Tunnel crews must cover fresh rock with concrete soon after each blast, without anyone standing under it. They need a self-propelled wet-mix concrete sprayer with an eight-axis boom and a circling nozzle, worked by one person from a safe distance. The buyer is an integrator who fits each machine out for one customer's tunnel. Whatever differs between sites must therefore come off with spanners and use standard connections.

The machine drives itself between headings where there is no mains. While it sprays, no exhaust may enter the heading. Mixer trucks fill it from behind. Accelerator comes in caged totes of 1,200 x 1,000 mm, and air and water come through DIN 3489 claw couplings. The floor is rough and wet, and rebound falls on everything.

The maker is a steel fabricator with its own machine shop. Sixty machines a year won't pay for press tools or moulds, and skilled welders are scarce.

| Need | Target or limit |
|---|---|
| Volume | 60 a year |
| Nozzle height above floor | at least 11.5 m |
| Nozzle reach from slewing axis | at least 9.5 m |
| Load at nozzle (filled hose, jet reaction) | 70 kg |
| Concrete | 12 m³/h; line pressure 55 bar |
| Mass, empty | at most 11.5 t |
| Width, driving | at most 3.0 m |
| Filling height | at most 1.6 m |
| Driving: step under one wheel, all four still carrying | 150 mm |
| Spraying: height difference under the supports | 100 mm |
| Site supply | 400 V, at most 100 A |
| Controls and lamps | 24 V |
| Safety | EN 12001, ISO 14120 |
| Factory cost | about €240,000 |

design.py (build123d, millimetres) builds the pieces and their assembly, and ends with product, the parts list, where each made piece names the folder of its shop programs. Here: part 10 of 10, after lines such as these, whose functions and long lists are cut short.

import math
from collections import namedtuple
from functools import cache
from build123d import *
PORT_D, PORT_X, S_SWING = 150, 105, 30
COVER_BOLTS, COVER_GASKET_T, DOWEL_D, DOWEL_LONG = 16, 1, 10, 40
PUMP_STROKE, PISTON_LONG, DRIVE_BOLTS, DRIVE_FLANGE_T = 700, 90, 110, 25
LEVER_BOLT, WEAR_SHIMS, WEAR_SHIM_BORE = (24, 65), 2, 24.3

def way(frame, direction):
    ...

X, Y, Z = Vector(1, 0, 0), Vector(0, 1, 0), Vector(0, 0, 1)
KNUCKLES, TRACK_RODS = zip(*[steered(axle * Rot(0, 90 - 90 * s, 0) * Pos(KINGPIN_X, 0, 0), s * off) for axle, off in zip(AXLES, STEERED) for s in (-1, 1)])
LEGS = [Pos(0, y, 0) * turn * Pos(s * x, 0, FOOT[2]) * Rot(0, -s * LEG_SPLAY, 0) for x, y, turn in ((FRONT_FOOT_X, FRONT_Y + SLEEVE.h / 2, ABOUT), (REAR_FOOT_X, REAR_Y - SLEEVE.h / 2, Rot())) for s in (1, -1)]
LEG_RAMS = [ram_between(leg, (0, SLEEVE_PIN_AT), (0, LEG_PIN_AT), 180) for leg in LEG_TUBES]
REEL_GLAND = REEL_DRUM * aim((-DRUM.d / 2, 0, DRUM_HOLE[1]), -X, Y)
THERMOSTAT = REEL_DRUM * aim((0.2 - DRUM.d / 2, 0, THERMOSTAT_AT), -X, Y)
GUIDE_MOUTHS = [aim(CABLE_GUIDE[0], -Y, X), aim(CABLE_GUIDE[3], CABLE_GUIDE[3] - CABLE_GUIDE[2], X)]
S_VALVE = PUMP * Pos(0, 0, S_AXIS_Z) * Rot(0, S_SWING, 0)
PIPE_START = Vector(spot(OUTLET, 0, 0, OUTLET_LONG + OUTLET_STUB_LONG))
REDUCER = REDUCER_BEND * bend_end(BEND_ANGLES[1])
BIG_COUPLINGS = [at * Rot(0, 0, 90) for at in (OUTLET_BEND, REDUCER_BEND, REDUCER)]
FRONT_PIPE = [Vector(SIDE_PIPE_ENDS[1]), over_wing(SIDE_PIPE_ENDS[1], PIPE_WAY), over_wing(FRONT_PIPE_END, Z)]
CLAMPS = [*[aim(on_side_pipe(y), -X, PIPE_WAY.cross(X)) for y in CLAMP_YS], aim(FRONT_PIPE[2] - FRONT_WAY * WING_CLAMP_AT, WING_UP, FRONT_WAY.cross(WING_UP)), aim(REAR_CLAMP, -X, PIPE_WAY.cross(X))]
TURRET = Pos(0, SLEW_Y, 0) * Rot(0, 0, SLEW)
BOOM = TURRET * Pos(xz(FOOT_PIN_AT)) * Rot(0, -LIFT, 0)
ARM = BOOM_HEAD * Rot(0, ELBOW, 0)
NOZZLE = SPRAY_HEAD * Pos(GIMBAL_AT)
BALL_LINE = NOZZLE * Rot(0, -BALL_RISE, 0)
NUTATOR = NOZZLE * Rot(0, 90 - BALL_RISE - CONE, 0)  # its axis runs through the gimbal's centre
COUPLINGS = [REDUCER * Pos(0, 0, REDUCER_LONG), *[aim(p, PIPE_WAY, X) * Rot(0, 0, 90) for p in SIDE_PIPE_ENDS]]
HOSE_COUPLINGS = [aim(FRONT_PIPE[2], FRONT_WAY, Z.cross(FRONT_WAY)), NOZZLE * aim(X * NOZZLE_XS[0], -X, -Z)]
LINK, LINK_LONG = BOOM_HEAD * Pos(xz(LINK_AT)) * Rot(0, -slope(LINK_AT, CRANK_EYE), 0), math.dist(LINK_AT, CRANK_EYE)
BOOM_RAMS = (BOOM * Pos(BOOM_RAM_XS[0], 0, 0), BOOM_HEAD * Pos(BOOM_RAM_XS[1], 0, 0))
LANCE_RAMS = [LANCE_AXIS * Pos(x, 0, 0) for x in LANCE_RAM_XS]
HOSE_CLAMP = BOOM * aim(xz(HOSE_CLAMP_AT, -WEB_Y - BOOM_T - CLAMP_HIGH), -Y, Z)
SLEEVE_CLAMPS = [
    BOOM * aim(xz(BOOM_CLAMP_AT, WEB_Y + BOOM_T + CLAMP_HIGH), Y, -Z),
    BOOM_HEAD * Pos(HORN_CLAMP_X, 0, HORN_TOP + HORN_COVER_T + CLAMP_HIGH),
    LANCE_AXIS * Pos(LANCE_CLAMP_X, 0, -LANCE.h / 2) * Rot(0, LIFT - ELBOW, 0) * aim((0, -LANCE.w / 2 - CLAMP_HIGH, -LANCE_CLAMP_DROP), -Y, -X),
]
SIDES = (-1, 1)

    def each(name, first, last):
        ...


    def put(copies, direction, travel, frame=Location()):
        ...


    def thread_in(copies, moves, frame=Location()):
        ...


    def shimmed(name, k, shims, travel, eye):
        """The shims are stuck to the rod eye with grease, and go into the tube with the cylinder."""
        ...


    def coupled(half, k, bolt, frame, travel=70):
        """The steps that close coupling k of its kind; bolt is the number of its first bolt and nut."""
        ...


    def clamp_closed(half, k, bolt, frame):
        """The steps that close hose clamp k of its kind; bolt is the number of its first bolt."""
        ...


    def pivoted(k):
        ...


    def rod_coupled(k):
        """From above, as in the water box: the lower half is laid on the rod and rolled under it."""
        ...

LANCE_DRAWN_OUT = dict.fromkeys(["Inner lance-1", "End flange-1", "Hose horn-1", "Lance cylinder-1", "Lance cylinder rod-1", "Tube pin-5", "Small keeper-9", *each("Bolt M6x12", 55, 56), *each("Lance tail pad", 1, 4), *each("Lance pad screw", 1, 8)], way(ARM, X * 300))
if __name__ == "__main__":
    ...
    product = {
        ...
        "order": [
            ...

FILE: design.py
            put(["Cross rib-1"], Z, 190),
            put(["Leg sleeve-1"], X, 590, LEGS[0]),
            put(["Leg sleeve-2"], -X, 590, LEGS[1]),
            put(["Leg sleeve-3"], Z, 1500, LEGS[1]),
            put(["Leg sleeve-4"], Z, 1500, LEGS[0]),
            put(["Nose-1"], Z, 1050),
            put(["Turret deck-1"], Z, 20),
            put(["Engine floor-1"], Z, 270),
            put(["Motor floor-1"], Z, 270),
            put(["Centre floor-1"], Z, 40),
            put(each("Wing back", 1, 2), Z, 350),
            put(each("Wing gable", 1, 2), Z, 20),
            put(each("Wing skirt", 1, 2), Z, 1000),
            put(each("Wing", 1, 2), Y, 4510),
            put(["Seam strap-1"], -X, 20),
            put(["Seam strap-2"], X, 20),
            put(each("Mudguard front", 1, 2), Z, 480),
            put(each("Mudguard rear", 1, 2), Z, 420),
            put(each("Mudguard lip", 1, 2), Z, 550),
            put(["Rear deck-1"], Z, 20),
            put(["Right guard cheek-1", "Left guard cheek-1"], Z, 550),
            put(["Clamp pad-1"], Z, 50, CLAMPS[2]),
            put(["Clamp pad-2"], Z, 3610, COUPLINGS[1]),
            put(["Clamp pad-3"], Z, 980, COUPLINGS[1]),
            put(["Clamp pad-4"], Z, 40, CLAMPS[2]),
            put(["Pipe stay-1"], -X, 600),
            put(["Clamp pad-5"], -X, 60),
            put(["Lashing eye-1"], Z, 200),
            put(["Grab rail-1"], Z, 20),
            put(["Guide post-1"], Y, 20),
            put(["Cable guide-1"], Z, 300),
            *[put([f"Guide mouth-{k}"], Z, 40, at) for k, at in enumerate(GUIDE_MOUTHS, 1)],
            put(["Driver floor-1"], Z, 700),
            put(["Console-1"], Z, 350),
            put(["Deck post-1"], Z, 20),
            put(["Rail post-1"], Z, 20),
            put(["Wing post-1"], Z, 210),
            put(["Floor post-1"], Z, 20),
            put(each("Roof rail", 1, 2), Z, 20),
            put(each("Roof bar", 1, 2), Z, 100),
            put(each("Roof gusset", 1, 2), -Y, 70),
            put(each("Roof gusset", 3, 4), Y, 70),
            put(["Roof-1"], Z, 190),
            put(each("Rest post", 1, 2), Z, 20),
            put(["Rest bar-1"], Z, 20),
            put(["Eye stalk-1"], -Y, 20),
            put(["Hose eye-1"], -Y, 20),
            {"group": "leg 1", "steps": [
                {"put": ["Leg-1"]},
                put(["Foot-1"], -Y, 160),
                *shimmed("Leg cylinder", 1, each("Eye shim", 1, 2), 1050, LEG_RAMS[0][1]),
                put(["Tube pin-1"], -Y, 150, LEGS[0]),
                put(["Small keeper-5"], Z, 1500, LEGS[0]),
                put(each("Bolt M6x12", 47, 48), -Y, 40, LEGS[0]),
            ]},
            put(["@leg 1"], -Z, 1040, LEGS[0]),
            thread_in(["Sleeve pin-1"], [-Y * 175, -Z * 330], LEGS[0]),
            put(["Small keeper-1"], -Z, 940),
            thread_in(each("Bolt M6x12", 39, 40), [-Y * 20, -Z * 300], LEGS[0]),
            {"group": "leg 2", "steps": [
                {"put": ["Leg-2"]},
                put(["Foot-2"], -Y, 160),
                *shimmed("Leg cylinder", 2, each("Eye shim", 3, 4), 1050, LEG_RAMS[1][1]),
                put(["Tube pin-2"], Y, 150, LEGS[1]),
                put(["Small keeper-6"], Z, 1500, LEGS[1]),
                put(each("Bolt M6x12", 49, 50), Y, 40, LEGS[1]),
            ]},
            put(["@leg 2"], -Z, 1040, LEGS[1]),
            thread_in(["Sleeve pin-2"], [-Y * 175, -Z * 330], LEGS[1]),
            put(["Small keeper-2"], -Z, 940),
            thread_in(each("Bolt M6x12", 41, 42), [-Y * 20, -Z * 300], LEGS[1]),
            {"group": "leg 3", "steps": [
                {"put": ["Leg-3"]},
                put(["Foot-3"], -Y, 160),
                *shimmed("Leg cylinder", 3, each("Eye shim", 5, 6), 1050, LEG_RAMS[2][1]),
                put(["Tube pin-3"], Y, 150, LEGS[1]),
                put(["Small keeper-7"], Z, 1500, LEGS[1]),
                put(each("Bolt M6x12", 51, 52), Y, 40, LEGS[1]),
            ]},
            put(["@leg 3"], -Z, 1040, LEGS[1]),
            thread_in(["Sleeve pin-3"], [Y * 175, Z * 20], LEGS[1]),
            put(["Small keeper-3"], -X, 130, LEGS[1]),
            thread_in(each("Bolt M6x12", 43, 44), [Y * 20, Z * 60], LEGS[1]),
            {"group": "leg 4", "steps": [
                {"put": ["Leg-4"]},
                put(["Foot-4"], -Y, 160),
                *shimmed("Leg cylinder", 4, each("Eye shim", 7, 8), 1050, LEG_RAMS[3][1]),
                put(["Tube pin-4"], -Y, 150, LEGS[0]),
                put(["Small keeper-8"], Z, 1500, LEGS[0]),
                put(each("Bolt M6x12", 53, 54), -Y, 40, LEGS[0]),
            ]},
            put(["@leg 4"], -Z, 1040, LEGS[0]),
            thread_in(["Sleeve pin-4"], [Y * 175, Z * 20], LEGS[0]),
            put(["Small keeper-4"], X, 130, LEGS[0]),
            thread_in(each("Bolt M6x12", 45, 46), [Y * 20, Z * 60], LEGS[0]),
            put(["Travel motor-1", "Travel motor shaft-1"], -Z, 20),
            put(each("Bolt M12x30", 1, 4), -Z, 220),
            {"group": "front axle", "steps": [
                {"put": ["Pendulum axle-1", *each("Trunnion support", 1, 2), "Differential-1", "Axle pinion-1", "Steering rod-1", *each("Knuckle", 1, 2), *each("Hub", 1, 2), *each("Track rod", 1, 2)]},
                put(["Rim-1", "Tyre-1"], -X, 350),
                put(["Rim-2", "Tyre-2"], X, 350),
                put(each("Wheel nut", 1, 8), -X, 140),
                put(each("Wheel nut", 9, 16), X, 140),
            ]},
            put(["@front axle"], -Z, 430),
            {"group": "rear axle", "steps": [
                {"put": ["Axle-1", "Differential-2", "Axle pinion-2", "Steering rod-2", *each("Knuckle", 3, 4), *each("Hub", 3, 4), *each("Track rod", 3, 4)]},
                put(["Rim-3", "Tyre-3"], X, 350, KNUCKLES[2]),
                put(["Rim-4", "Tyre-4"], X, 350, KNUCKLES[3]),
                put(each("Wheel nut", 17, 24), X, 140, KNUCKLES[2]),
                put(each("Wheel nut", 25, 32), X, 140, KNUCKLES[3]),
            ]},
            put(["@rear axle"], -Z, 530),
            put(each("Axle bolt", 1, 12), -Z, 340),
            put(each("Propeller shaft", 1, 2), -Z, 190),
            thread_in(each("Bolt M10x25", 1, 2), [Y * 30, -Z * 60]),
            thread_in(each("Bolt M10x25", 3, 4), [Y * 30, Z * 60]),
            thread_in(each("Bolt M10x25", 5, 6), [-Y * 1010, Z * 60]),
            thread_in(["Bolt M10x25-7"], [-Y * 30, -X * 150]),
            thread_in(each("Bolt M10x25", 8, 10), [-Y * 30, -Z * 110]),
            thread_in(each("Bolt M10x25", 11, 12), [-Y * 30, Z * 560]),
            thread_in(each("Bolt M10x25", 13, 14), [Y * 1010, Z * 560]),
            thread_in(["Bolt M10x25-15"], [Y * 30, X * 60]),
            thread_in(["Bolt M10x25-16"], [Y * 30, -X * 60]),
            {"group": "concrete pump", "steps": [
                {"put": ["Hopper wall-1"]},
                put(["Hopper side-1"], Z, 790),
                put(["Hopper side-2"], Z, 790),
                put(["Hopper end-1"], Z, 820),
                put(["Shaft housing-1"], -Y, 80),
                put(["Dump ring-1"], -Z, 50),
                put(["Motor pad-1"], -X, 90),
                put(["Motor pad-2"], X, 90),
                put(["Cylinder seat-1"], -Y, 50),
                put(["Clevis pad-1"], -Y, 50),
                put(["Clevis lug-2"], Z, 110),
                put(["Clevis block-1"], Z, 90),
                put(["Clevis lug-1"], Z, 90),
                put(["Shaft bush-1"], Y, 660),
                put(["Shaft wiper-1"], Y, 620),
                thread_in(["Wear plate-1"], [Y * 45, Z * 720]),
                {"put": each("Wear plate screw", 1, 4), "from": (0, 1, 0), "travel": 60},
                put(each("Cylinder gasket", 1, 2), -Y, 30),
                put(each("Delivery cylinder", 1, 2), -Y, 30),
                put(each("Tie rod", 1, 6), -Y, 50),
                {"group": "water box", "steps": [
                    {"put": ["Water box rear-1"]},
                    put(["Cylinder seat-2"], Z, 240),
                    put(each("Tie sleeve", 1, 6), -Y, 20),
                    put(["Water box front-1"], -Y, 20),
                    put(["Water box-1"], -Z, 250),
                    put(each("Cylinder gasket", 3, 4), Y, 30),
                    put(["Drain boss-2"], -Z, 40),
                    put(["Pump cylinder-1", "Pump cylinder rod-1"], -Y, 150),
                    put(["Pump cylinder-2", "Pump cylinder rod-2"], -Y, 850),
                    put(each("Bolt M16x45", 5, 12), -Y, 930),
                    put(each("Piston spacer", 1, 2), Y, 250),
                    *rod_coupled(1),
                    *rod_coupled(3),
                    put(each("Piston stem", 1, 2), Y, 120),
                    *rod_coupled(2),
                    *rod_coupled(4),
                    put(each("Piston cup", 1, 2), Y, 40),
                    put(each("Piston bolt", 1, 2), Y, 140),
                ]},
                put(["@water box"], -Y, 900),
                put(each("Tie rod nut", 1, 6), -Y, 50),
                {"group": "S valve", "steps": [
                    {"put": ["S tube-1"]},
                    put(["S tube seat-1"], -Y, 30, S_VALVE),
                    put(["S tube journal-1"], Y, 30, S_VALVE),
                    put(["S tube arm-1"], Z, 260, S_VALVE),
                    put(["S tube arm-2"], Z, 250, S_VALVE),
                    put(["S tube shaft-1"], -Y, 90, S_VALVE),
                    {"put": ["Shaft O ring-1"], "from": (0, -1, 0), "travel": 120},
                    {"put": ["Thrust ring-1"], "from": (0, -1, 0), "travel": 80},
                    {"put": ["Wear ring-1"], "from": (0, -1, 0), "travel": 80},
                ]},
                {"put": ["@S valve"], "from": (0, 1, 0), "travel": 800},
                put(each("Cover dowel", 1, 2), Y, 40),
                put(["Cover gasket-1"], Y, 150),
                {"group": "outlet", "steps": [
                    {"put": ["Outlet cover-1"]},
                    put(["Outlet housing-1"], Y, 50),
                    put(["Outlet stub-1"], Y, 20),
                    put(["Pressure cup-1"], -Y, 120),
                    put(["Outlet bush-1"], -Y, 100),
                    put(["Outlet wiper-1"], -Y, 40),
                    put(["Grease nipple-7"], X, 30),
                ]},
                {"put": ["@outlet"], "from": (0, 1, 0), "travel": 150},
                put(each("Cover bolt", 1, COVER_BOLTS), Y, 60),
                put(["Thrust washer-1"], -Y, 1240, S_VALVE),
                {"group": "lever", "steps": [
                    {"put": ["S tube hub-1"]},
                    put(each("S tube lever", 1, 2), Z, 140, S_VALVE),
                ]},
                put(["@lever"], -Y, 1230, S_VALVE),
                *[thread_in([shim], [-Y * 20, Z * 240], S_VALVE) for shim in each("Wear shim", 1, WEAR_SHIMS)],
                put(["Lever washer-1"], Z, 240, S_VALVE),
                put(["Lever bolt-1"], -Y, 1190, S_VALVE),
                put(["Switch cylinder-1", "Switch cylinder rod-1"], Z, 120),
                put(["Clevis pin-1"], -Y, 110),
                put(["Small keeper-10"], Z, 90),
                put(each("Bolt M6x12", 57, 58), -Y, 40),
                put(["Clevis pin-2"], -Y, 110, S_VALVE),
                put(["Small keeper-11"], X, 120, S_VALVE),
                put(each("Bolt M6x12", 59, 60), -Y, 40, S_VALVE),
                {"group": "agitator", "steps": [
                    {"put": ["Agitator shaft-1"]},
                    put(["Paddle-1", "Paddle-4"], Z, 80),
                    put(each("Paddle", 2, 3), Z, 390, S_VALVE),
                ]},
                put(["@agitator"], Z, 480),
                {"put": ["Agitator seal-1"], "from": (-1, 0, 0), "travel": 100},
                {"put": ["Agitator seal-2"], "from": (1, 0, 0), "travel": 100},
                {"put": ["Stub bearing-1", "Stub shaft-1"], "from": (-1, 0, 0), "travel": 150},
                {"put": ["Orbital motor-2", "Orbital motor shaft-2"], "from": (1, 0, 0), "travel": 150},
                put(each("Motor screw", 5, 6), -X, 90),
                put(each("Motor screw", 7, 8), X, 210),
                put(["Set screw-2"], Z, 330),
                thread_in(["Spring pin-2"], [Y * 75, Z * 340]),
                thread_in(["Grease nipple-9"], [Z * 30, -X * 120]),
                thread_in(["Grease nipple-10"], [Z * 30, X * 230]),
                put(["Dump seal-1"], -Z, 40),
                put(["Dump flap-1"], -Z, 40),
                put(each("Dump bolt", 1, 2), -Z, 60),
                put(each("Proximity switch", 1, 2), Z, 70),
                *[thread_in([nut], [-Z * 60, X * 300 * s]) for nut, s in zip(each("Switch nut", 1, 2), SIDES)],
            ]},
            put(["@concrete pump"], Y, 2130),
            put(each("Bolt M16x45", 13, 18), Y, 640),
            put(["Drain plug-2"], -Z, 700),
            put(["Grease nipple-8"], -X, 30),
            put(["Lever guard-1"], Z, 450),
            put(each("Bolt M8x20", 1, 3), -Y, 40),
            put(["Grate-1"], Z, 20),
            put(each("Bolt M10x20", 57, 60), Z, 40),
            put(["Hatch cover-1"], Z, 20),
            put(each("Bolt M6x12", 37, 38), Z, 40),
            {"group": "diesel pack", "steps": [
                {"put": ["Engine-1"]},
                put(["Engine pump-1"], -Y, 70),
                put(each("Bolt M16x45", 1, 2), -Y, 450),
            ]},
            put(["@diesel pack"], Z, 20),
            thread_in(["Radiator-1"], [Z * 20, -X * 900]),
            put(["Cooler seal-1"], Z, 920),
            {"group": "electric pack", "steps": [
                {"put": ["Electric motor-1"]},
                put(["Motor pump-1"], -Y, 70),
                put(each("Bolt M16x45", 3, 4), -Y, 310),
            ]},
            put(["@electric pack"], Z, 1100),
            put(each("Motor bolt", 1, 4), -Z, 260),
            thread_in(each("Motor nut", 1, 2), [Z * 25, -X * 80, Z * 520]),
            thread_in(each("Motor nut", 3, 4), [Z * 25, X * 260]),
            thread_in(["Brake valve-1"], [Z * 200, -Y * 250, Z * 1000]),
            thread_in(["Sensor box-1"], [Z * 200, -Y * 250, Z * 1000]),
            put(["Boom valve bank-1"], Z, 20),
            put(["Carrier valve bank-1"], Z, 20),
            put(["Battery-1"], Z, 20),
            put(["Fuel tank-1"], Z, 20),
            thread_in(["Seat-1"], [Z * 510, -Y * 20]),
            put(["Steering column-1"], -Y, 550),
            put(["Dosing pump-1"], Z, 20),
            put(each("Bolt M10x20", 1, 8), Z, 1070),
            put(each("Bolt M10x20", 13, 28) + each("Bolt M10x20", 37, 40), Z, 550),
            thread_in(each("Bolt M10x20", 9, 12) + each("Bolt M10x20", 45, 48), [Z * 550, -Y * 250, Z * 650]),
            thread_in([*each("Bolt M10x20", 29, 30), "Bolt M10x20-34"], [Z * 25, -X * 140]),
            thread_in([*each("Bolt M10x20", 31, 32), "Bolt M10x20-36"], [Z * 25, X * 140]),
            thread_in(["Bolt M10x20-33", "Bolt M10x20-35"], [Z * 25, -Y * 50]),
            {"group": "oil tank", "steps": [
                {"put": ["Tank base-1"]},
                put(["Tank rear wall-1"], Z, 20),
                put(["Tank front wall-1"], Z, 640),
                put(each("Suction stub", 1, 2), Y, 30),
                put(["Tank baffle-1"], Z, 640),
                put(["Drain boss-1"], -Z, 20),
                put(["Tank lid-1"], Z, 20),
                put(["Drain plug-1"], -Z, 40),
                put(["Filler cap-1"], Z, 240),
                put(["Return filter-1"], Z, 520),
                put(["Tank gasket-1"], Z, 60),
                put(["Tank cover-1"], Z, 60),
                put(each("Tank lid bolt", 1, 10), Z, 80),
            ]},
            thread_in(["@oil tank"], [Z * 585, -X * 1670]),
            put(each("Bolt M10x20", 49, 50), Z, 40),
            thread_in(each("Bolt M10x20", 51, 52), [Z * 25, X * 850]),
            put(["Slew housing-1", "Slew ring-1", "Slew worm-1"], Z, 1150),
            put(each("Race bolt", 1, 24), Z, 170),
            put(["Slew motor-1", "Slew motor shaft-1"], -X, 220),
            put(each("Motor screw", 9, 10), -X, 210),
            put(["Slew encoder-1", "Slew encoder shaft-1"], X, 200),
            put(each("Encoder screw", 1, 2), X, 200),
            {"group": "turret", "steps": [
                {"put": ["Turret base-1"]},
                put(["Centre lug-1"], Z, 20, TURRET),
                put(each("Turret cheek", 1, 2), Z, 20, TURRET),
                put(["Turret web-1"], Z, 650, TURRET),
                put(each("Turret gusset", 1, 5), Z, 650, TURRET),
                put(["Mast-1"], Z, 650, TURRET),
                put(["Cross bar-1"], Z, 630, TURRET),
                put(each("Mast stay", 1, 2), Z, 20, TURRET),
                put(["Lamp bar-1"], Z, 20, TURRET),
                put(["Lamp bar cap-1"], Z, 80, TURRET),
                put(each("Lamp boss", 1, 2), Z, 20, TURRET),
                put(["Hose arch-1"], Z, 40, TURRET),
                put(["Eye stalk-2"], -Y, 20, TURRET),
                put(["Hose eye-2"], -Y, 20, TURRET),
                {"put": ["Work lamp-1", "Work lamp lens-1"], "path": [(0, 0, 15), way(TURRET, -Y * 200)]},
                {"put": ["Work lamp-2", "Work lamp lens-2"], "path": [(0, 0, 15), way(TURRET, -Y * 200)]},
                put(["Lift cylinder-1", "Lift cylinder rod-1"], Z, 2200, TURRET),
                put(["Lift cylinder-2", "Lift cylinder rod-2"], Z, 2200, TURRET),
                put(["Lift base pin-1"], Y, 560, TURRET),
                put(["Keeper-2"], Z, 580, TURRET),
                put(each("Bolt M10x20", 63, 64), Y, 230, TURRET),
            ]},
            put(["@turret"], Z, 30, TURRET),
            put(each("Turret bolt", 4, 20), Z, 80, TURRET),
            *[thread_in([f"Turret bolt-{k}"], [Z * 60, X * 1100], TURRET) for k in (3, 2, 23, 1, 24)],
            thread_in(each("Turret bolt", 21, 22), [Z * 60, -Y * 20], TURRET),
            {"group": "boom", "steps": [
                {"put": ["Boom flange-1"]},
                put(each("Boom web", 1, 2), Z, 40, BOOM),
                put(["Boom flange-2"], Z, 40, BOOM),
                put(["Foot tube-1"], -Y, 280, BOOM),
                put(["Keeper pad-1"], Z, 240, BOOM),
                put(each("Lift lug", 1, 2), X, 1620, BOOM),
                put(each("Boom saddle", 1, 2), Z, 540, BOOM),
                put(["Rest shoe-1"], -Z, 30, BOOM),
                put(each("Boom collar", 1, 2), X, 230, BOOM),
                put(["Hose bracket-1", *each("Saddle rib", 1, 2)], -Y, 20, BOOM),
                put(["Clamp pad-6", *each("Saddle rib", 3, 4)], Y, 20, BOOM),
                put(["Foot bush-1"], -Y, 90, BOOM),
                put(["Foot bush-2"], Y, 90, BOOM),
                put(["Grease nipple-1"], -X, 30, BOOM),
                {"group": "inner boom", "steps": [
                    {"put": ["Inner boom-1"]},
                    put(each("Head cheek", 1, 2), Z, 300, BOOM),
                    put(["Rocker tube-1"], -Y, 240, BOOM),
                    put(["Horn doubler-1"], -Y, 20, BOOM),
                    put(["Horn doubler-2"], Y, 20, BOOM),
                    put(["Horn cover-1"], Z, 20, BOOM),
                    put(["Clamp pad-7"], Z, 20, BOOM),
                    put(each("Eye stalk", 3, 4), -Y, 20, BOOM),
                    put(each("Hose eye", 3, 4), -Y, 20, BOOM),
                    put(["Link bush-1"], -Y, 70, BOOM),
                    put(["Link bush-2"], Y, 70, BOOM),
                    put(["Grease nipple-2"], Z, 30, BOOM),
                    *shimmed("Boom cylinder", 1, each("Big eye shim", 1, 2), 3130, BOOM_RAMS[1]),
                    put(["Head pin-1"], -Y, 240, BOOM),
                    put(["Keeper-5"], -Z, 220, BOOM),
                    put(each("Bolt M10x20", 69, 70), -Y, 50, BOOM),
                    put([*each("Boom tail pad", 1, 2), "Boom tail pad-4"], Z, 230, BOOM),
                    put(["Boom tail pad-3"], -Y, 190, BOOM),
                    put(each("Boom pad screw", 1, 4), Z, 50, BOOM),
                    put(each("Boom pad screw", 5, 8), -Y, 50, BOOM),
                    put(each("Boom pad screw", 9, 12), -Z, 50, BOOM),
                    put(each("Boom pad screw", 13, 16), Y, 50, BOOM),
                ]},
                put(["@inner boom"], X, 3050, BOOM),
                put(["Boom ram pin-1"], Y, 270, BOOM),
                put(["Keeper-4"], Z, 140, BOOM),
                put(each("Bolt M10x20", 67, 68), Y, 50, BOOM),
                put(each("Pad stop", 1, 2), X, 1030, BOOM),
                put(["Boom mouth pad-1", "Boom mouth pad-3"], X, 1000, BOOM),
                put(each("Pad stop", 3, 4), X, 830, BOOM),
                thread_in(["Boom mouth pad-2"], [X * 215, -Y * 40], BOOM),
                thread_in(["Boom mouth pad-4"], [X * 215, Y * 40], BOOM),
                put([*each("Flange pad bolt", 1, 6), *each("Bolt M10x25", 21, 23), *each("Bolt M10x25", 27, 29)], Z, 60, BOOM),
                put([*each("Flange pad bolt", 7, 12), *each("Bolt M10x25", 24, 26), *each("Bolt M10x25", 30, 32)], -Z, 80, BOOM),
                put(each("Bolt M6x20", 5, 10), -Y, 50, BOOM),
                put(each("Bolt M6x20", 11, 16), Y, 50, BOOM),
                put(["Inclinometer-1", "Proximity switch-3"], Y, 60, BOOM),
                put(["Switch nut-3"], Y, 60, BOOM),
                put(each("Bolt M6x12", 35, 36), Y, 60, BOOM),
            ]},
            put(["@boom"], Z, 360, BOOM),
            thread_in(["Foot pin-1"], [Y * 380, Z * 20], TURRET),
            put(["Keeper-1"], X, 540, TURRET),
            thread_in(["Bolt M10x20-61"], [Y * 25, X * 30], TURRET),
            put(["Bolt M10x20-62"], Y, 60, TURRET),
            put(["Lift rod pin-1"], -Y, 290, BOOM),
            put(["Keeper-3"], -Z, 200, BOOM),
            put(each("Bolt M10x20", 65, 66), -Y, 50, BOOM),
            {"group": "elbow arm", "steps": [
                {"put": ["Arm side-1"]},
                put(each("Arm tube", 1, 2), -Y, 190, ARM),
                put(["Arm side-2"], Y, 40, ARM),
                put(["Arm belly-1"], -Y, 190, ARM),
                put(["Arm cover-1"], Z, 100, ARM),
                put(["Kingpin housing-1"], Z, 310, ARM),
                put(["Swing seat-1"], Z, 90, ARM),
                put(["Swing block-1"], Z, 60, ARM),
                put(["Swing lug-1"], Z, 20, ARM),
                put(["Link bush-5", "Link bush-7"], -Y, 70, ARM),
                put(["Link bush-6", "Link bush-8"], Y, 70, ARM),
                put(["Kingpin bush-1"], -Z, 250, ARM),
                put(["Kingpin bush-2"], Z, 90, ARM),
                put(each("Grease nipple", 4, 5), -X, 30, ARM),
                put(["Grease nipple-6"], Y, 50, ARM),
                {"group": "cradle", "steps": [
                    {"put": ["Cradle-1"]},
                    put(["Kingpin-1"], -Z, 40, ARM),
                    put(["Swing lug-2"], Y, 140, ARM),
                    put(["Swing block-2"], Y, 130, ARM),
                    put(["Swing lug-3"], Y, 130, ARM),
                ]},
                put(["@cradle"], Z, 340, ARM),
                put(["Kingpin cap-1"], -Y, 180, ARM),
                put(each("Bolt M12x35", 1, 3), -Z, 200, ARM),
                put(["Swing cylinder-1", "Swing cylinder rod-1"], Y, 200, ARM),
                put(["Swing pin-1"], Z, 140, ARM),
                put(["Keeper-15"], -Y, 140, ARM),
                put(each("Bolt M10x20", 89, 90), Z, 50, ARM),
                put(["Cradle pin-1"], Z, 150, ARM),
                put(["Keeper-16"], -Y, 450, ARM),
                put(each("Bolt M10x20", 91, 92), Z, 50, ARM),
            ]},
            put(["@elbow arm"], Z, 180, ARM),
            put(["Head pin-3"], -Y, 240, BOOM),
            put(["Keeper-7"], Z, 500, BOOM),
            put(each("Bolt M10x20", 73, 74), -Y, 50, BOOM),
            thread_in(["Elbow cylinder-1", "Elbow cylinder rod-1"], [X * 700, Z * 300], BOOM),
            put(["Head pin-2"], -Y, 240, BOOM),
            put(["Keeper-6"], Z, 160, BOOM),
            put(each("Bolt M10x20", 71, 72), -Y, 50, BOOM),
            {"group": "link", "steps": [
                {"put": ["Rocker tube-2"]},
                put(["Link plate-1"], -Y, 50, LINK),
                put(["Link plate-2"], Y, 50, LINK),
                put(["Link bush-3"], -Y, 70, LINK),
                put(["Link bush-4"], Y, 70, LINK),
                put(["Grease nipple-3"], X, 30, LINK),
            ]},
            put(["@link"], Z, 120, LINK),
            put(["Head pin-4"], -Y, 240, LINK),
            put(["Keeper-8"], Z, 140, LINK),
            put(each("Bolt M10x20", 75, 76), -Y, 50, LINK),
            put(each("Rocker pin", 1, 3), -Y, 300, TURRET),
            put(["Rocker-1"], -Y, 70, BOOM),
            put(["Rocker-2"], Y, 90, BOOM),
            put(["Keeper-9"], Z, 560, TURRET),
            put(["Keeper-10"], X, 1340, TURRET),
            put(["Keeper-11"], X, 720, TURRET),
            put(["Keeper-12"], -X, 740, TURRET),
            thread_in(["Keeper-13"], [X * 75, Y * 20], TURRET),
            put(["Keeper-14"], Z, 250, ARM),
            put(each("Bolt M10x20", 77, 82), -Y, 50, TURRET),
            put(each("Bolt M10x20", 83, 88), Y, 80, TURRET),
            {"group": "lance", "steps": [
                {"put": ["Lance-1"]},
                put(each("Sole end", 1, 2), -Y, 190, ARM),
                put(each("Sole web", 1, 2), Z, 300, ARM),
                put(["Lance sole-1"], -Y, 250, ARM),
                put(["Small keeper pad-1"], Z, 160, ARM),
                put(each("Lance collar", 1, 2), X, 230, ARM),
                put(["Lance cap-1"], Z, 230, ARM),
                put(each("Line lug", 1, 4), -Y, 150, ARM),
                put(["Line guard-1"], -Y, 170, ARM),
                put(["Hanger lug-1"], -Y, 120, ARM),
                put(["Hanger-1"], -Y, 110, TURRET),
                put(["Hose eye-5"], -Z, 30, TURRET),
                put(["Sleeve bracket-1"], -Y, 20, ARM),
                {"put": each("Line grommet", 1, 8), "path": [way(ARM, -X * 20), way(ARM, -Z * 60)]},
                {"group": "inner lance", "steps": [
                    {"put": ["Inner lance-1"]},
                    put(["End flange-1"], Z, 210, ARM),
                    put(["Hose horn-1"], -Y, 70, ARM),
                    put([*each("Lance tail pad", 1, 2), "Lance tail pad-4"], Z, 150, ARM),
                    put(["Lance tail pad-3"], -Y, 130, ARM),
                    {"put": each("Lance pad screw", 1, 2), "from": way(ARM, Z), "travel": 40},
                    {"put": each("Lance pad screw", 3, 4), "from": way(ARM, -Y), "travel": 40},
                    {"put": each("Lance pad screw", 5, 6), "from": way(ARM, -Z), "travel": 40},
                    {"put": each("Lance pad screw", 7, 8), "from": way(ARM, Y), "travel": 40},
                    *shimmed("Lance cylinder", 1, each("Eye shim", 9, 10), 2890, LANCE_RAMS[1]),
                    put(["Tube pin-5"], -Y, 150, ARM),
                    put(["Small keeper-9"], Z, 100, ARM),
                    put(each("Bolt M6x12", 55, 56), -Y, 50, ARM),
                ]},
                put(["@inner lance"], X, 3090, ARM),
                {"put": ["Lance mouth pad-1"], "path": [way(ARM, X * 180), way(ARM, Z * 200)], "aside": LANCE_DRAWN_OUT},
                {"put": ["Lance mouth pad-2"], "path": [way(ARM, X * 180), way(ARM, -Y * 200)], "aside": LANCE_DRAWN_OUT},
                {"put": ["Lance mouth pad-3"], "path": [way(ARM, X * 180), way(ARM, -Z * 200)], "aside": LANCE_DRAWN_OUT},
                {"put": ["Lance mouth pad-4"], "path": [way(ARM, X * 180), way(ARM, Y * 200)], "aside": LANCE_DRAWN_OUT},
                put(each("Bolt M6x16", 13, 14), Z, 40, ARM),
                put(each("Bolt M6x16", 15, 16), -Y, 40, ARM),
                put(each("Bolt M6x16", 17, 18), -Z, 40, ARM),
                put(each("Bolt M6x16", 19, 20), Y, 40, ARM),
                put(["Lance pin-1"], Y, 200, ARM),
                put(["Small keeper-12"], Z, 50, ARM),
                put(each("Bolt M6x12", 61, 62), Y, 50, ARM),
            ]},
            put(["@lance"], Z, 20, ARM),
            put(each("Cradle bolt", 1, 6), Z, 70, ARM),
            put(["Rotary actuator-1", "Actuator shaft-1"], Z, 220, ARM),
            put(each("Bolt M12x35", 4, 7), X, 300, ARM),
            put(["Roll bracket-1"], Z, 380, ARM),
            put(each("Bolt M12x30", 5, 10), X, 360, ARM),
            put(["Rotary actuator-2", "Actuator shaft-2"], Z, 400, ARM),
            put(each("Bolt M12x35", 8, 11), -Y, 300, ARM),
            {"group": "head", "steps": [
                {"put": ["Nozzle carrier-1"]},
                put(each("Gimbal lug", 1, 2), Z, 500, NOZZLE),
                put(["Motor plate-1"], Z, 170, NUTATOR),
                *[thread_in([f"Gimbal bush-{k}"], [-Z * 30 * s, -Y * 100], NOZZLE) for k, s in zip((3, 4), SIDES)],
            ]},
            put(["@head"], Z, 460, NOZZLE),
            put(each("Bolt M12x30", 11, 16), -Y, 60, ARM),
            {"group": "nozzle", "steps": [
                {"put": ["Nozzle tube-1"]},
                put(["Nozzle collar-1"], X, 600, NOZZLE),
                put(["Nozzle arm-1"], X, 380, NOZZLE),
                put(["Mixer-1"], Z, 130, NOZZLE),
                put(["Pipe collar-7"], -X, 40, NOZZLE),
                put(["Ball seat-1", "Ball-1"], X, 270, BALL_LINE),
                {"group": "gimbal", "steps": [
                    {"put": ["Gimbal-1"]},
                    *[thread_in([f"Gimbal bush-{k}"], [-Y * 30 * s, X * 50], NOZZLE) for k, s in zip((1, 2), SIDES)],
                ]},
                put(["@gimbal"], -X, 240, NOZZLE),
                *pivoted(1),
                *pivoted(2),
                {"group": "injector", "steps": [
                    {"put": ["Injection ring-1"]},
                    {"put": ["Inner O ring-1"], "from": way(NOZZLE, -X), "travel": 30},
                    {"put": ["Outer O ring-1"], "from": way(NOZZLE, X), "travel": 30},
                ]},
                {"put": ["@injector"], "from": way(NOZZLE, X), "travel": 140},
                put(["Nozzle tip-1"], X, 40, NOZZLE),
                put(["Tip ring-1"], X, 280, NOZZLE),
                put(each("Bolt M8x20", 12, 15), X, 290, NOZZLE),
                put(["Port seal-1"], Z, 20, NOZZLE),
                put(["Port seal-2"], -Z, 20, NOZZLE),
                put(["Check valve-1"], Z, 40, NOZZLE),
                put(["Check valve-2"], -Z, 40, NOZZLE),
            ]},
            put(["@nozzle"], -Y, 140, NOZZLE),
            *pivoted(3),
            *pivoted(4),
            {"group": "nutator", "steps": [
                {"put": ["Nutation motor-1", "Nutation motor shaft-1"]},
                put(["Eccentric-1"], -Z, 60, NUTATOR),
                put(["Spring pin-3"], Y, 110, NUTATOR),
                put(["Set screw-3"], -X, 60, NUTATOR),
            ]},
            put(["@nutator"], Z, 120, NUTATOR),
            put(each("Motor screw", 11, 12), Z, 170, NUTATOR),
            {"group": "engine hood", "steps": [
                {"put": ["Engine hood-1"]},
                put(["Hood end-1"], -Y, 30),
                put(["Hood grille-1"], Y, 30),
                put(["Engine hood wall-1"], -Y, 1520),
                put(["Hood lip-1"], -Y, 20),
                put(each("Louvre cheek", 1, 2), -Z, 1020),
                put(each("Louvre slat", 1, 6), -X, 100),
                put(["Air cowl-1"], Z, 20),
                put(["Cowl front-1"], Z, 170),
                put(["Clinch nut-1", *each("Clinch nut", 4, 5)], X, 870),
                thread_in(["Clinch nut-2"], [X * 10, -Z * 580]),
                thread_in(["Clinch nut-3", "Clinch nut-6"], [X * 10, -Z * 1060]),
            ]},
            put(["@engine hood"], Z, 1150),
            {"group": "motor hood", "steps": [
                {"put": ["Motor hood-1"]},
                put(["Motor hood end-1"], -Y, 30),
                put(["Hood grille-2"], Y, 30),
                put(["Motor hood wall-1"], -Y, 980),
                put([*each("Clinch nut", 7, 8), "Clinch nut-10"], -X, 870),
                thread_in(["Clinch nut-9", "Clinch nut-12"], [-X * 10, -Z * 1060]),
                thread_in(["Clinch nut-11"], [-X * 10, -Z * 580]),
                put(each("Clinch nut", 13, 16), -Z, 1110),
            ]},
            put(["@motor hood"], Z, 640),
            put(each("Bolt M8x20", 4, 11), Z, 1130),
            {"group": "right door", "steps": [
                {"put": ["Service door-1"]},
                put(each("Door knob", 1, 2), -X, 30),
                put(each("Bolt M6x12", 5, 6), X, 30),
            ]},
            put(["@right door"], -X, 70),
            {"group": "left door", "steps": [
                {"put": ["Service door-2"]},
                put(each("Door knob", 3, 4), X, 30),
                put(each("Bolt M6x12", 7, 8), -X, 30),
            ]},
            put(["@left door"], X, 70),
            put(each("Bolt M6x12", 9, 14), -X, 80),
            put(each("Bolt M6x12", 15, 20), X, 80),
            put(["Hose reel-1"], Z, 20),
            put(each("Bolt M6x20", 1, 4), Z, 640),
            put(each("Reel stand", 1, 2), Z, 20),
            put(each("Bolt M10x25", 17, 20), Z, 990),
            {"group": "reel", "steps": [
                {"put": ["Reel drum-1"]},
                put(each("Reel disc", 1, 2), Z, 450),
                put(["Reel shaft-1"], X, 510),
                put([*each("Reel spoke", 1, 3), *each("Reel spoke", 7, 9)], Z, 300),
                put([*each("Reel spoke", 4, 5), *each("Reel spoke", 10, 11)], -Y, 200),
                put(["Reel spoke-6", "Reel spoke-12"], Y, 200),
                {"put": ["Reel ring-1"], "from": (-1, 0, 0), "travel": 150},
                {"put": ["Reel ring-2"], "from": (1, 0, 0), "travel": 150},
                put(["Cable gland-1"], Z, 320, REEL_GLAND),
                put(["Reel thermostat-1"], Z, 320, THERMOSTAT),
                {"put": ["Mains cable-1"], "in_place": "wound"},
            ]},
            put(["@reel"], Z, 550),
            put(["Slip ring-1", "Slip ring rotor-1"], X, 90),
            put(["Orbital motor-1", "Orbital motor shaft-1"], -X, 80),
            put(each("Motor screw", 1, 2), -X, 210),
            put(each("Motor screw", 3, 4), X, 300),
            thread_in(["Set screw-1"], [-Z * 60, Y * 450]),
            put(["Spring pin-1"], Y, 420),
            put(["Tote-1", "Tote cage-1"], Z, 20),
            put(each("Bolt M10x20", 41, 44), Z, 980),
            {"group": "cabinet", "steps": [
                {"put": ["Cabinet base-1"]},
                put(["Cabinet-1"], Z, 20),
                put(["Cabinet roof-1"], Z, 20),
                put(each("Cabinet lip", 1, 2), X, 60),
                put(each("Clinch nut", 18, 30), -X, 30),
                thread_in(each("Clinch nut", 31, 33), [-X * 20, Y * 60, X * 100]),
                thread_in(each("Clinch nut", 34, 36), [-X * 20, -Y * 60, X * 100]),
                thread_in(["Clinch nut-37"], [-X * 20, Z * 60, X * 100]),
                thread_in(["Clinch nut-38"], [-X * 20, -Z * 60, X * 100]),
                thread_in(each("Clinch nut", 39, 42), [Y * 120, X * 190]),
                put(["Gland plate-1"], -Y, 20),
                put(each("Bolt M6x16", 1, 4), -Y, 40),
                put(["Earth screw-1"], X, 250),
                put(each("Standoff", 1, 24), X, 250),
                put(each("Valve driver board", 1, 4), X, 230),
                put(each("Board screw", 1, 24), X, 240),
                put(["Controller-1"], X, 240),
                put(["Safety relay-1"], X, 240),
                put(["Contactor-1"], X, 240),
                put(["Main breaker-1"], X, 240),
                put(["Fuse block-1"], X, 240),
                put(["Charger-1"], X, 240),
                put(each("Bolt M6x12", 23, 34), X, 250),
                {"group": "lid", "steps": [
                    {"put": ["Cabinet lid-1"]},
                    put(["Clinch nut-17"], X, 30),
                    put(["Earth screw-2"], -X, 30),
                    put(["Lid seal-1"], -X, 30),
                    put(["Isolator handle-1"], X, 160),
                    put(each("Bolt M6x12", 21, 22), -X, 170),
                ]},
                put(["@lid"], X, 180),
                put(each("Bolt M6x16", 5, 12), X, 40),
            ]},
            put(["@cabinet"], Z, 20),
            put(each("Bolt M10x20", 53, 56), Z, 40),
            put(["Earth screw-3"], Z, 30),
            {"group": "concrete line", "steps": [
                {"group": "side pipe", "steps": [
                    {"put": ["Side pipe-1"]},
                    put(["Pipe collar-3"], Z, 3430, COUPLINGS[1]),
                    put(["Pipe collar-4"], Z, 40, COUPLINGS[1]),
                ]},
                put(["@side pipe"], Z, 20, COUPLINGS[1]),
                {"group": "rear pipe", "steps": [
                    {"put": ["Rear pipe-1"]},
                    put(["Pipe collar-1"], -Z, 40, COUPLINGS[0]),
                    put(["Pipe collar-2"], Z, 40, COUPLINGS[1]),
                ]},
                put(["@rear pipe"], Y, 40),
                put(["Coupling half-3"], Y, 70, COUPLINGS[1]),
                put(["Coupling half-4"], -Y, 1350, COUPLINGS[1]),
                put(each("Coupling bolt", 3, 4), Y, 110, COUPLINGS[1]),
                put(["Coupling nut-3"], -Y, 70, COUPLINGS[1]),
                put(["Coupling nut-4"], -Y, 1340, COUPLINGS[1]),
                {"group": "front pipe", "steps": [
                    {"put": ["Front pipe-1"]},
                    put(["Pipe collar-5"], -Z, 40, COUPLINGS[1]),
                    put(["Pipe collar-6"], Z, 40, HOSE_COUPLINGS[0]),
                ]},
                put(["@front pipe"], Z, 110),
                put(["Coupling half-5"], Y, 70, COUPLINGS[1]),
                put(["Coupling half-6"], -Y, 650, COUPLINGS[1]),
                put(each("Coupling bolt", 5, 6), Y, 110, COUPLINGS[1]),
                put(["Coupling nut-5"], -Y, 70, COUPLINGS[1]),
                put(["Coupling nut-6"], -Y, 630, COUPLINGS[1]),
                put(["Hose end-1"], Z, 20, HOSE_COUPLINGS[0]),
                put(["Coupling half-7"], Y, 70, HOSE_COUPLINGS[0]),
                put(["Coupling half-8"], -Y, 70, HOSE_COUPLINGS[0]),
                put(each("Coupling bolt", 7, 8), Y, 110, HOSE_COUPLINGS[0]),
                put(each("Coupling nut", 7, 8), -Y, 70, HOSE_COUPLINGS[0]),
                put([*each("Pipe clamp", 1, 2), "Pipe clamp-4"], -Y, 60, COUPLINGS[1]),
                put(["Pipe clamp-3"], -Z, 100, CLAMPS[2]),
                put([*each("Pipe clamp", 5, 6), "Pipe clamp-8"], Y, 60, COUPLINGS[1]),
                put(["Pipe clamp-7"], Z, 60, CLAMPS[2]),
            ]},
            put(["@concrete line"], Y, 1330, COUPLINGS[1]),
            put(each("Clamp bolt", 1, 4) + each("Clamp bolt", 7, 8), Y, 140, COUPLINGS[1]),
            put(each("Clamp bolt", 5, 6), Z, 150, CLAMPS[2]),
            put(["Outlet bend-1"], Y, 40),
            *coupled("Big coupling half", 1, 11, BIG_COUPLINGS[0], 100),
            put(["Reducer bend-1"], -X, 40),
            *coupled("Big coupling half", 2, 13, BIG_COUPLINGS[1], 100),
            put(["Reducing pipe-1"], Y, 160, REDUCER),
            *coupled("Big coupling half", 3, 15, BIG_COUPLINGS[2], 100),
            *coupled("Coupling half", 1, 1, COUPLINGS[0]),
            put(["Hose end-2"], Z, 120, NOZZLE),
            put(["Coupling half-9"], -Y, 70, NOZZLE),
            put(["Coupling half-10"], Y, 70, NOZZLE),
            put(each("Coupling bolt", 9, 10), -Y, 110, NOZZLE),
            put(each("Coupling nut", 9, 10), Y, 70, NOZZLE),
            *clamp_closed("Hose clamp", 1, 9, HOSE_CLAMP),
            *[step for k, at in enumerate(SLEEVE_CLAMPS, 1) for step in clamp_closed("Sleeve clamp", k, 9 + 2 * k, at)],
            put(["Air coupling-1", "Water coupling-1"], Y, 680),
            thread_in(["Air valve-1"], [-Y * 25, X * 100, -Z * 200]),
            put(["Type plate-1", "Reflector-1"], -Y, 30),
            put(each("Bolt M6x12", 1, 4), -Y, 30),
            {"put": each("Lead grommet", 1, 2), "from": (0, -1, 0), "travel": 40},
            {"put": ["Lead grommet-3"], "from": way(TURRET, X), "travel": 40},
            put(["Headlamp-1", "Headlamp lens-1"], -Y, 30),
            put(["Headlamp-2", "Headlamp lens-2"], -Y, 30),
            put(["Headlamp-3", "Headlamp lens-3"], -Y, 190),
            put(["Indicator-1", "Indicator lens-1"], -Y, 30),
            put(["Indicator-2", "Indicator lens-2"], -Y, 30),
            thread_in(["Stop box-1", "Stop button-1"], [Z * 85, -Y * 150]),
            put(["Stop box-2", "Stop button-2"], Y, 30),
            put(["Remote socket-1"], -Y, 30),
            put(["Remote control-1"], X, 460),
            put(["Lead plug-1"], Z, 20, TURRET),
        ],
        "show": [
            {"light": True, "move": {"slew": 0, "lift": -2, "elbow": 3, "lance swing": 0, "head tilt": 25, "nutation": 360, "S tube": 0}, "seconds": 0.8},
            {"move": {"slew": -45, "lift": -55, "elbow": 97, "lance swing": 0, "head tilt": 60, "head roll": -70, "nutation": 720, "right piston": PUMP_STROKE, "left piston": -PUMP_STROKE, "S tube": -2 * S_SWING, "agitator": 180}, "seconds": 2},
            {"move": {"extension": 700, "lance slide": 1500, "head roll": 70, "nutation": 1440, "right piston": 0, "left piston": 0, "S tube": 0, "agitator": 360}, "seconds": 1.8},
            {"move": {"slew": -75, "lance swing": 30, "lance slide": 200, "head roll": 100, "nutation": 2160}, "seconds": 1.6},
        ],
        "spec": {
            "grams": 9_700_000,
            "volts": 24,
            "flows": [{"of": "concrete", "bar": 55, "in": tuple(PIPE_START), "out": tuple(FRONT_PIPE[2]), "bore": 60}],
        },
    }
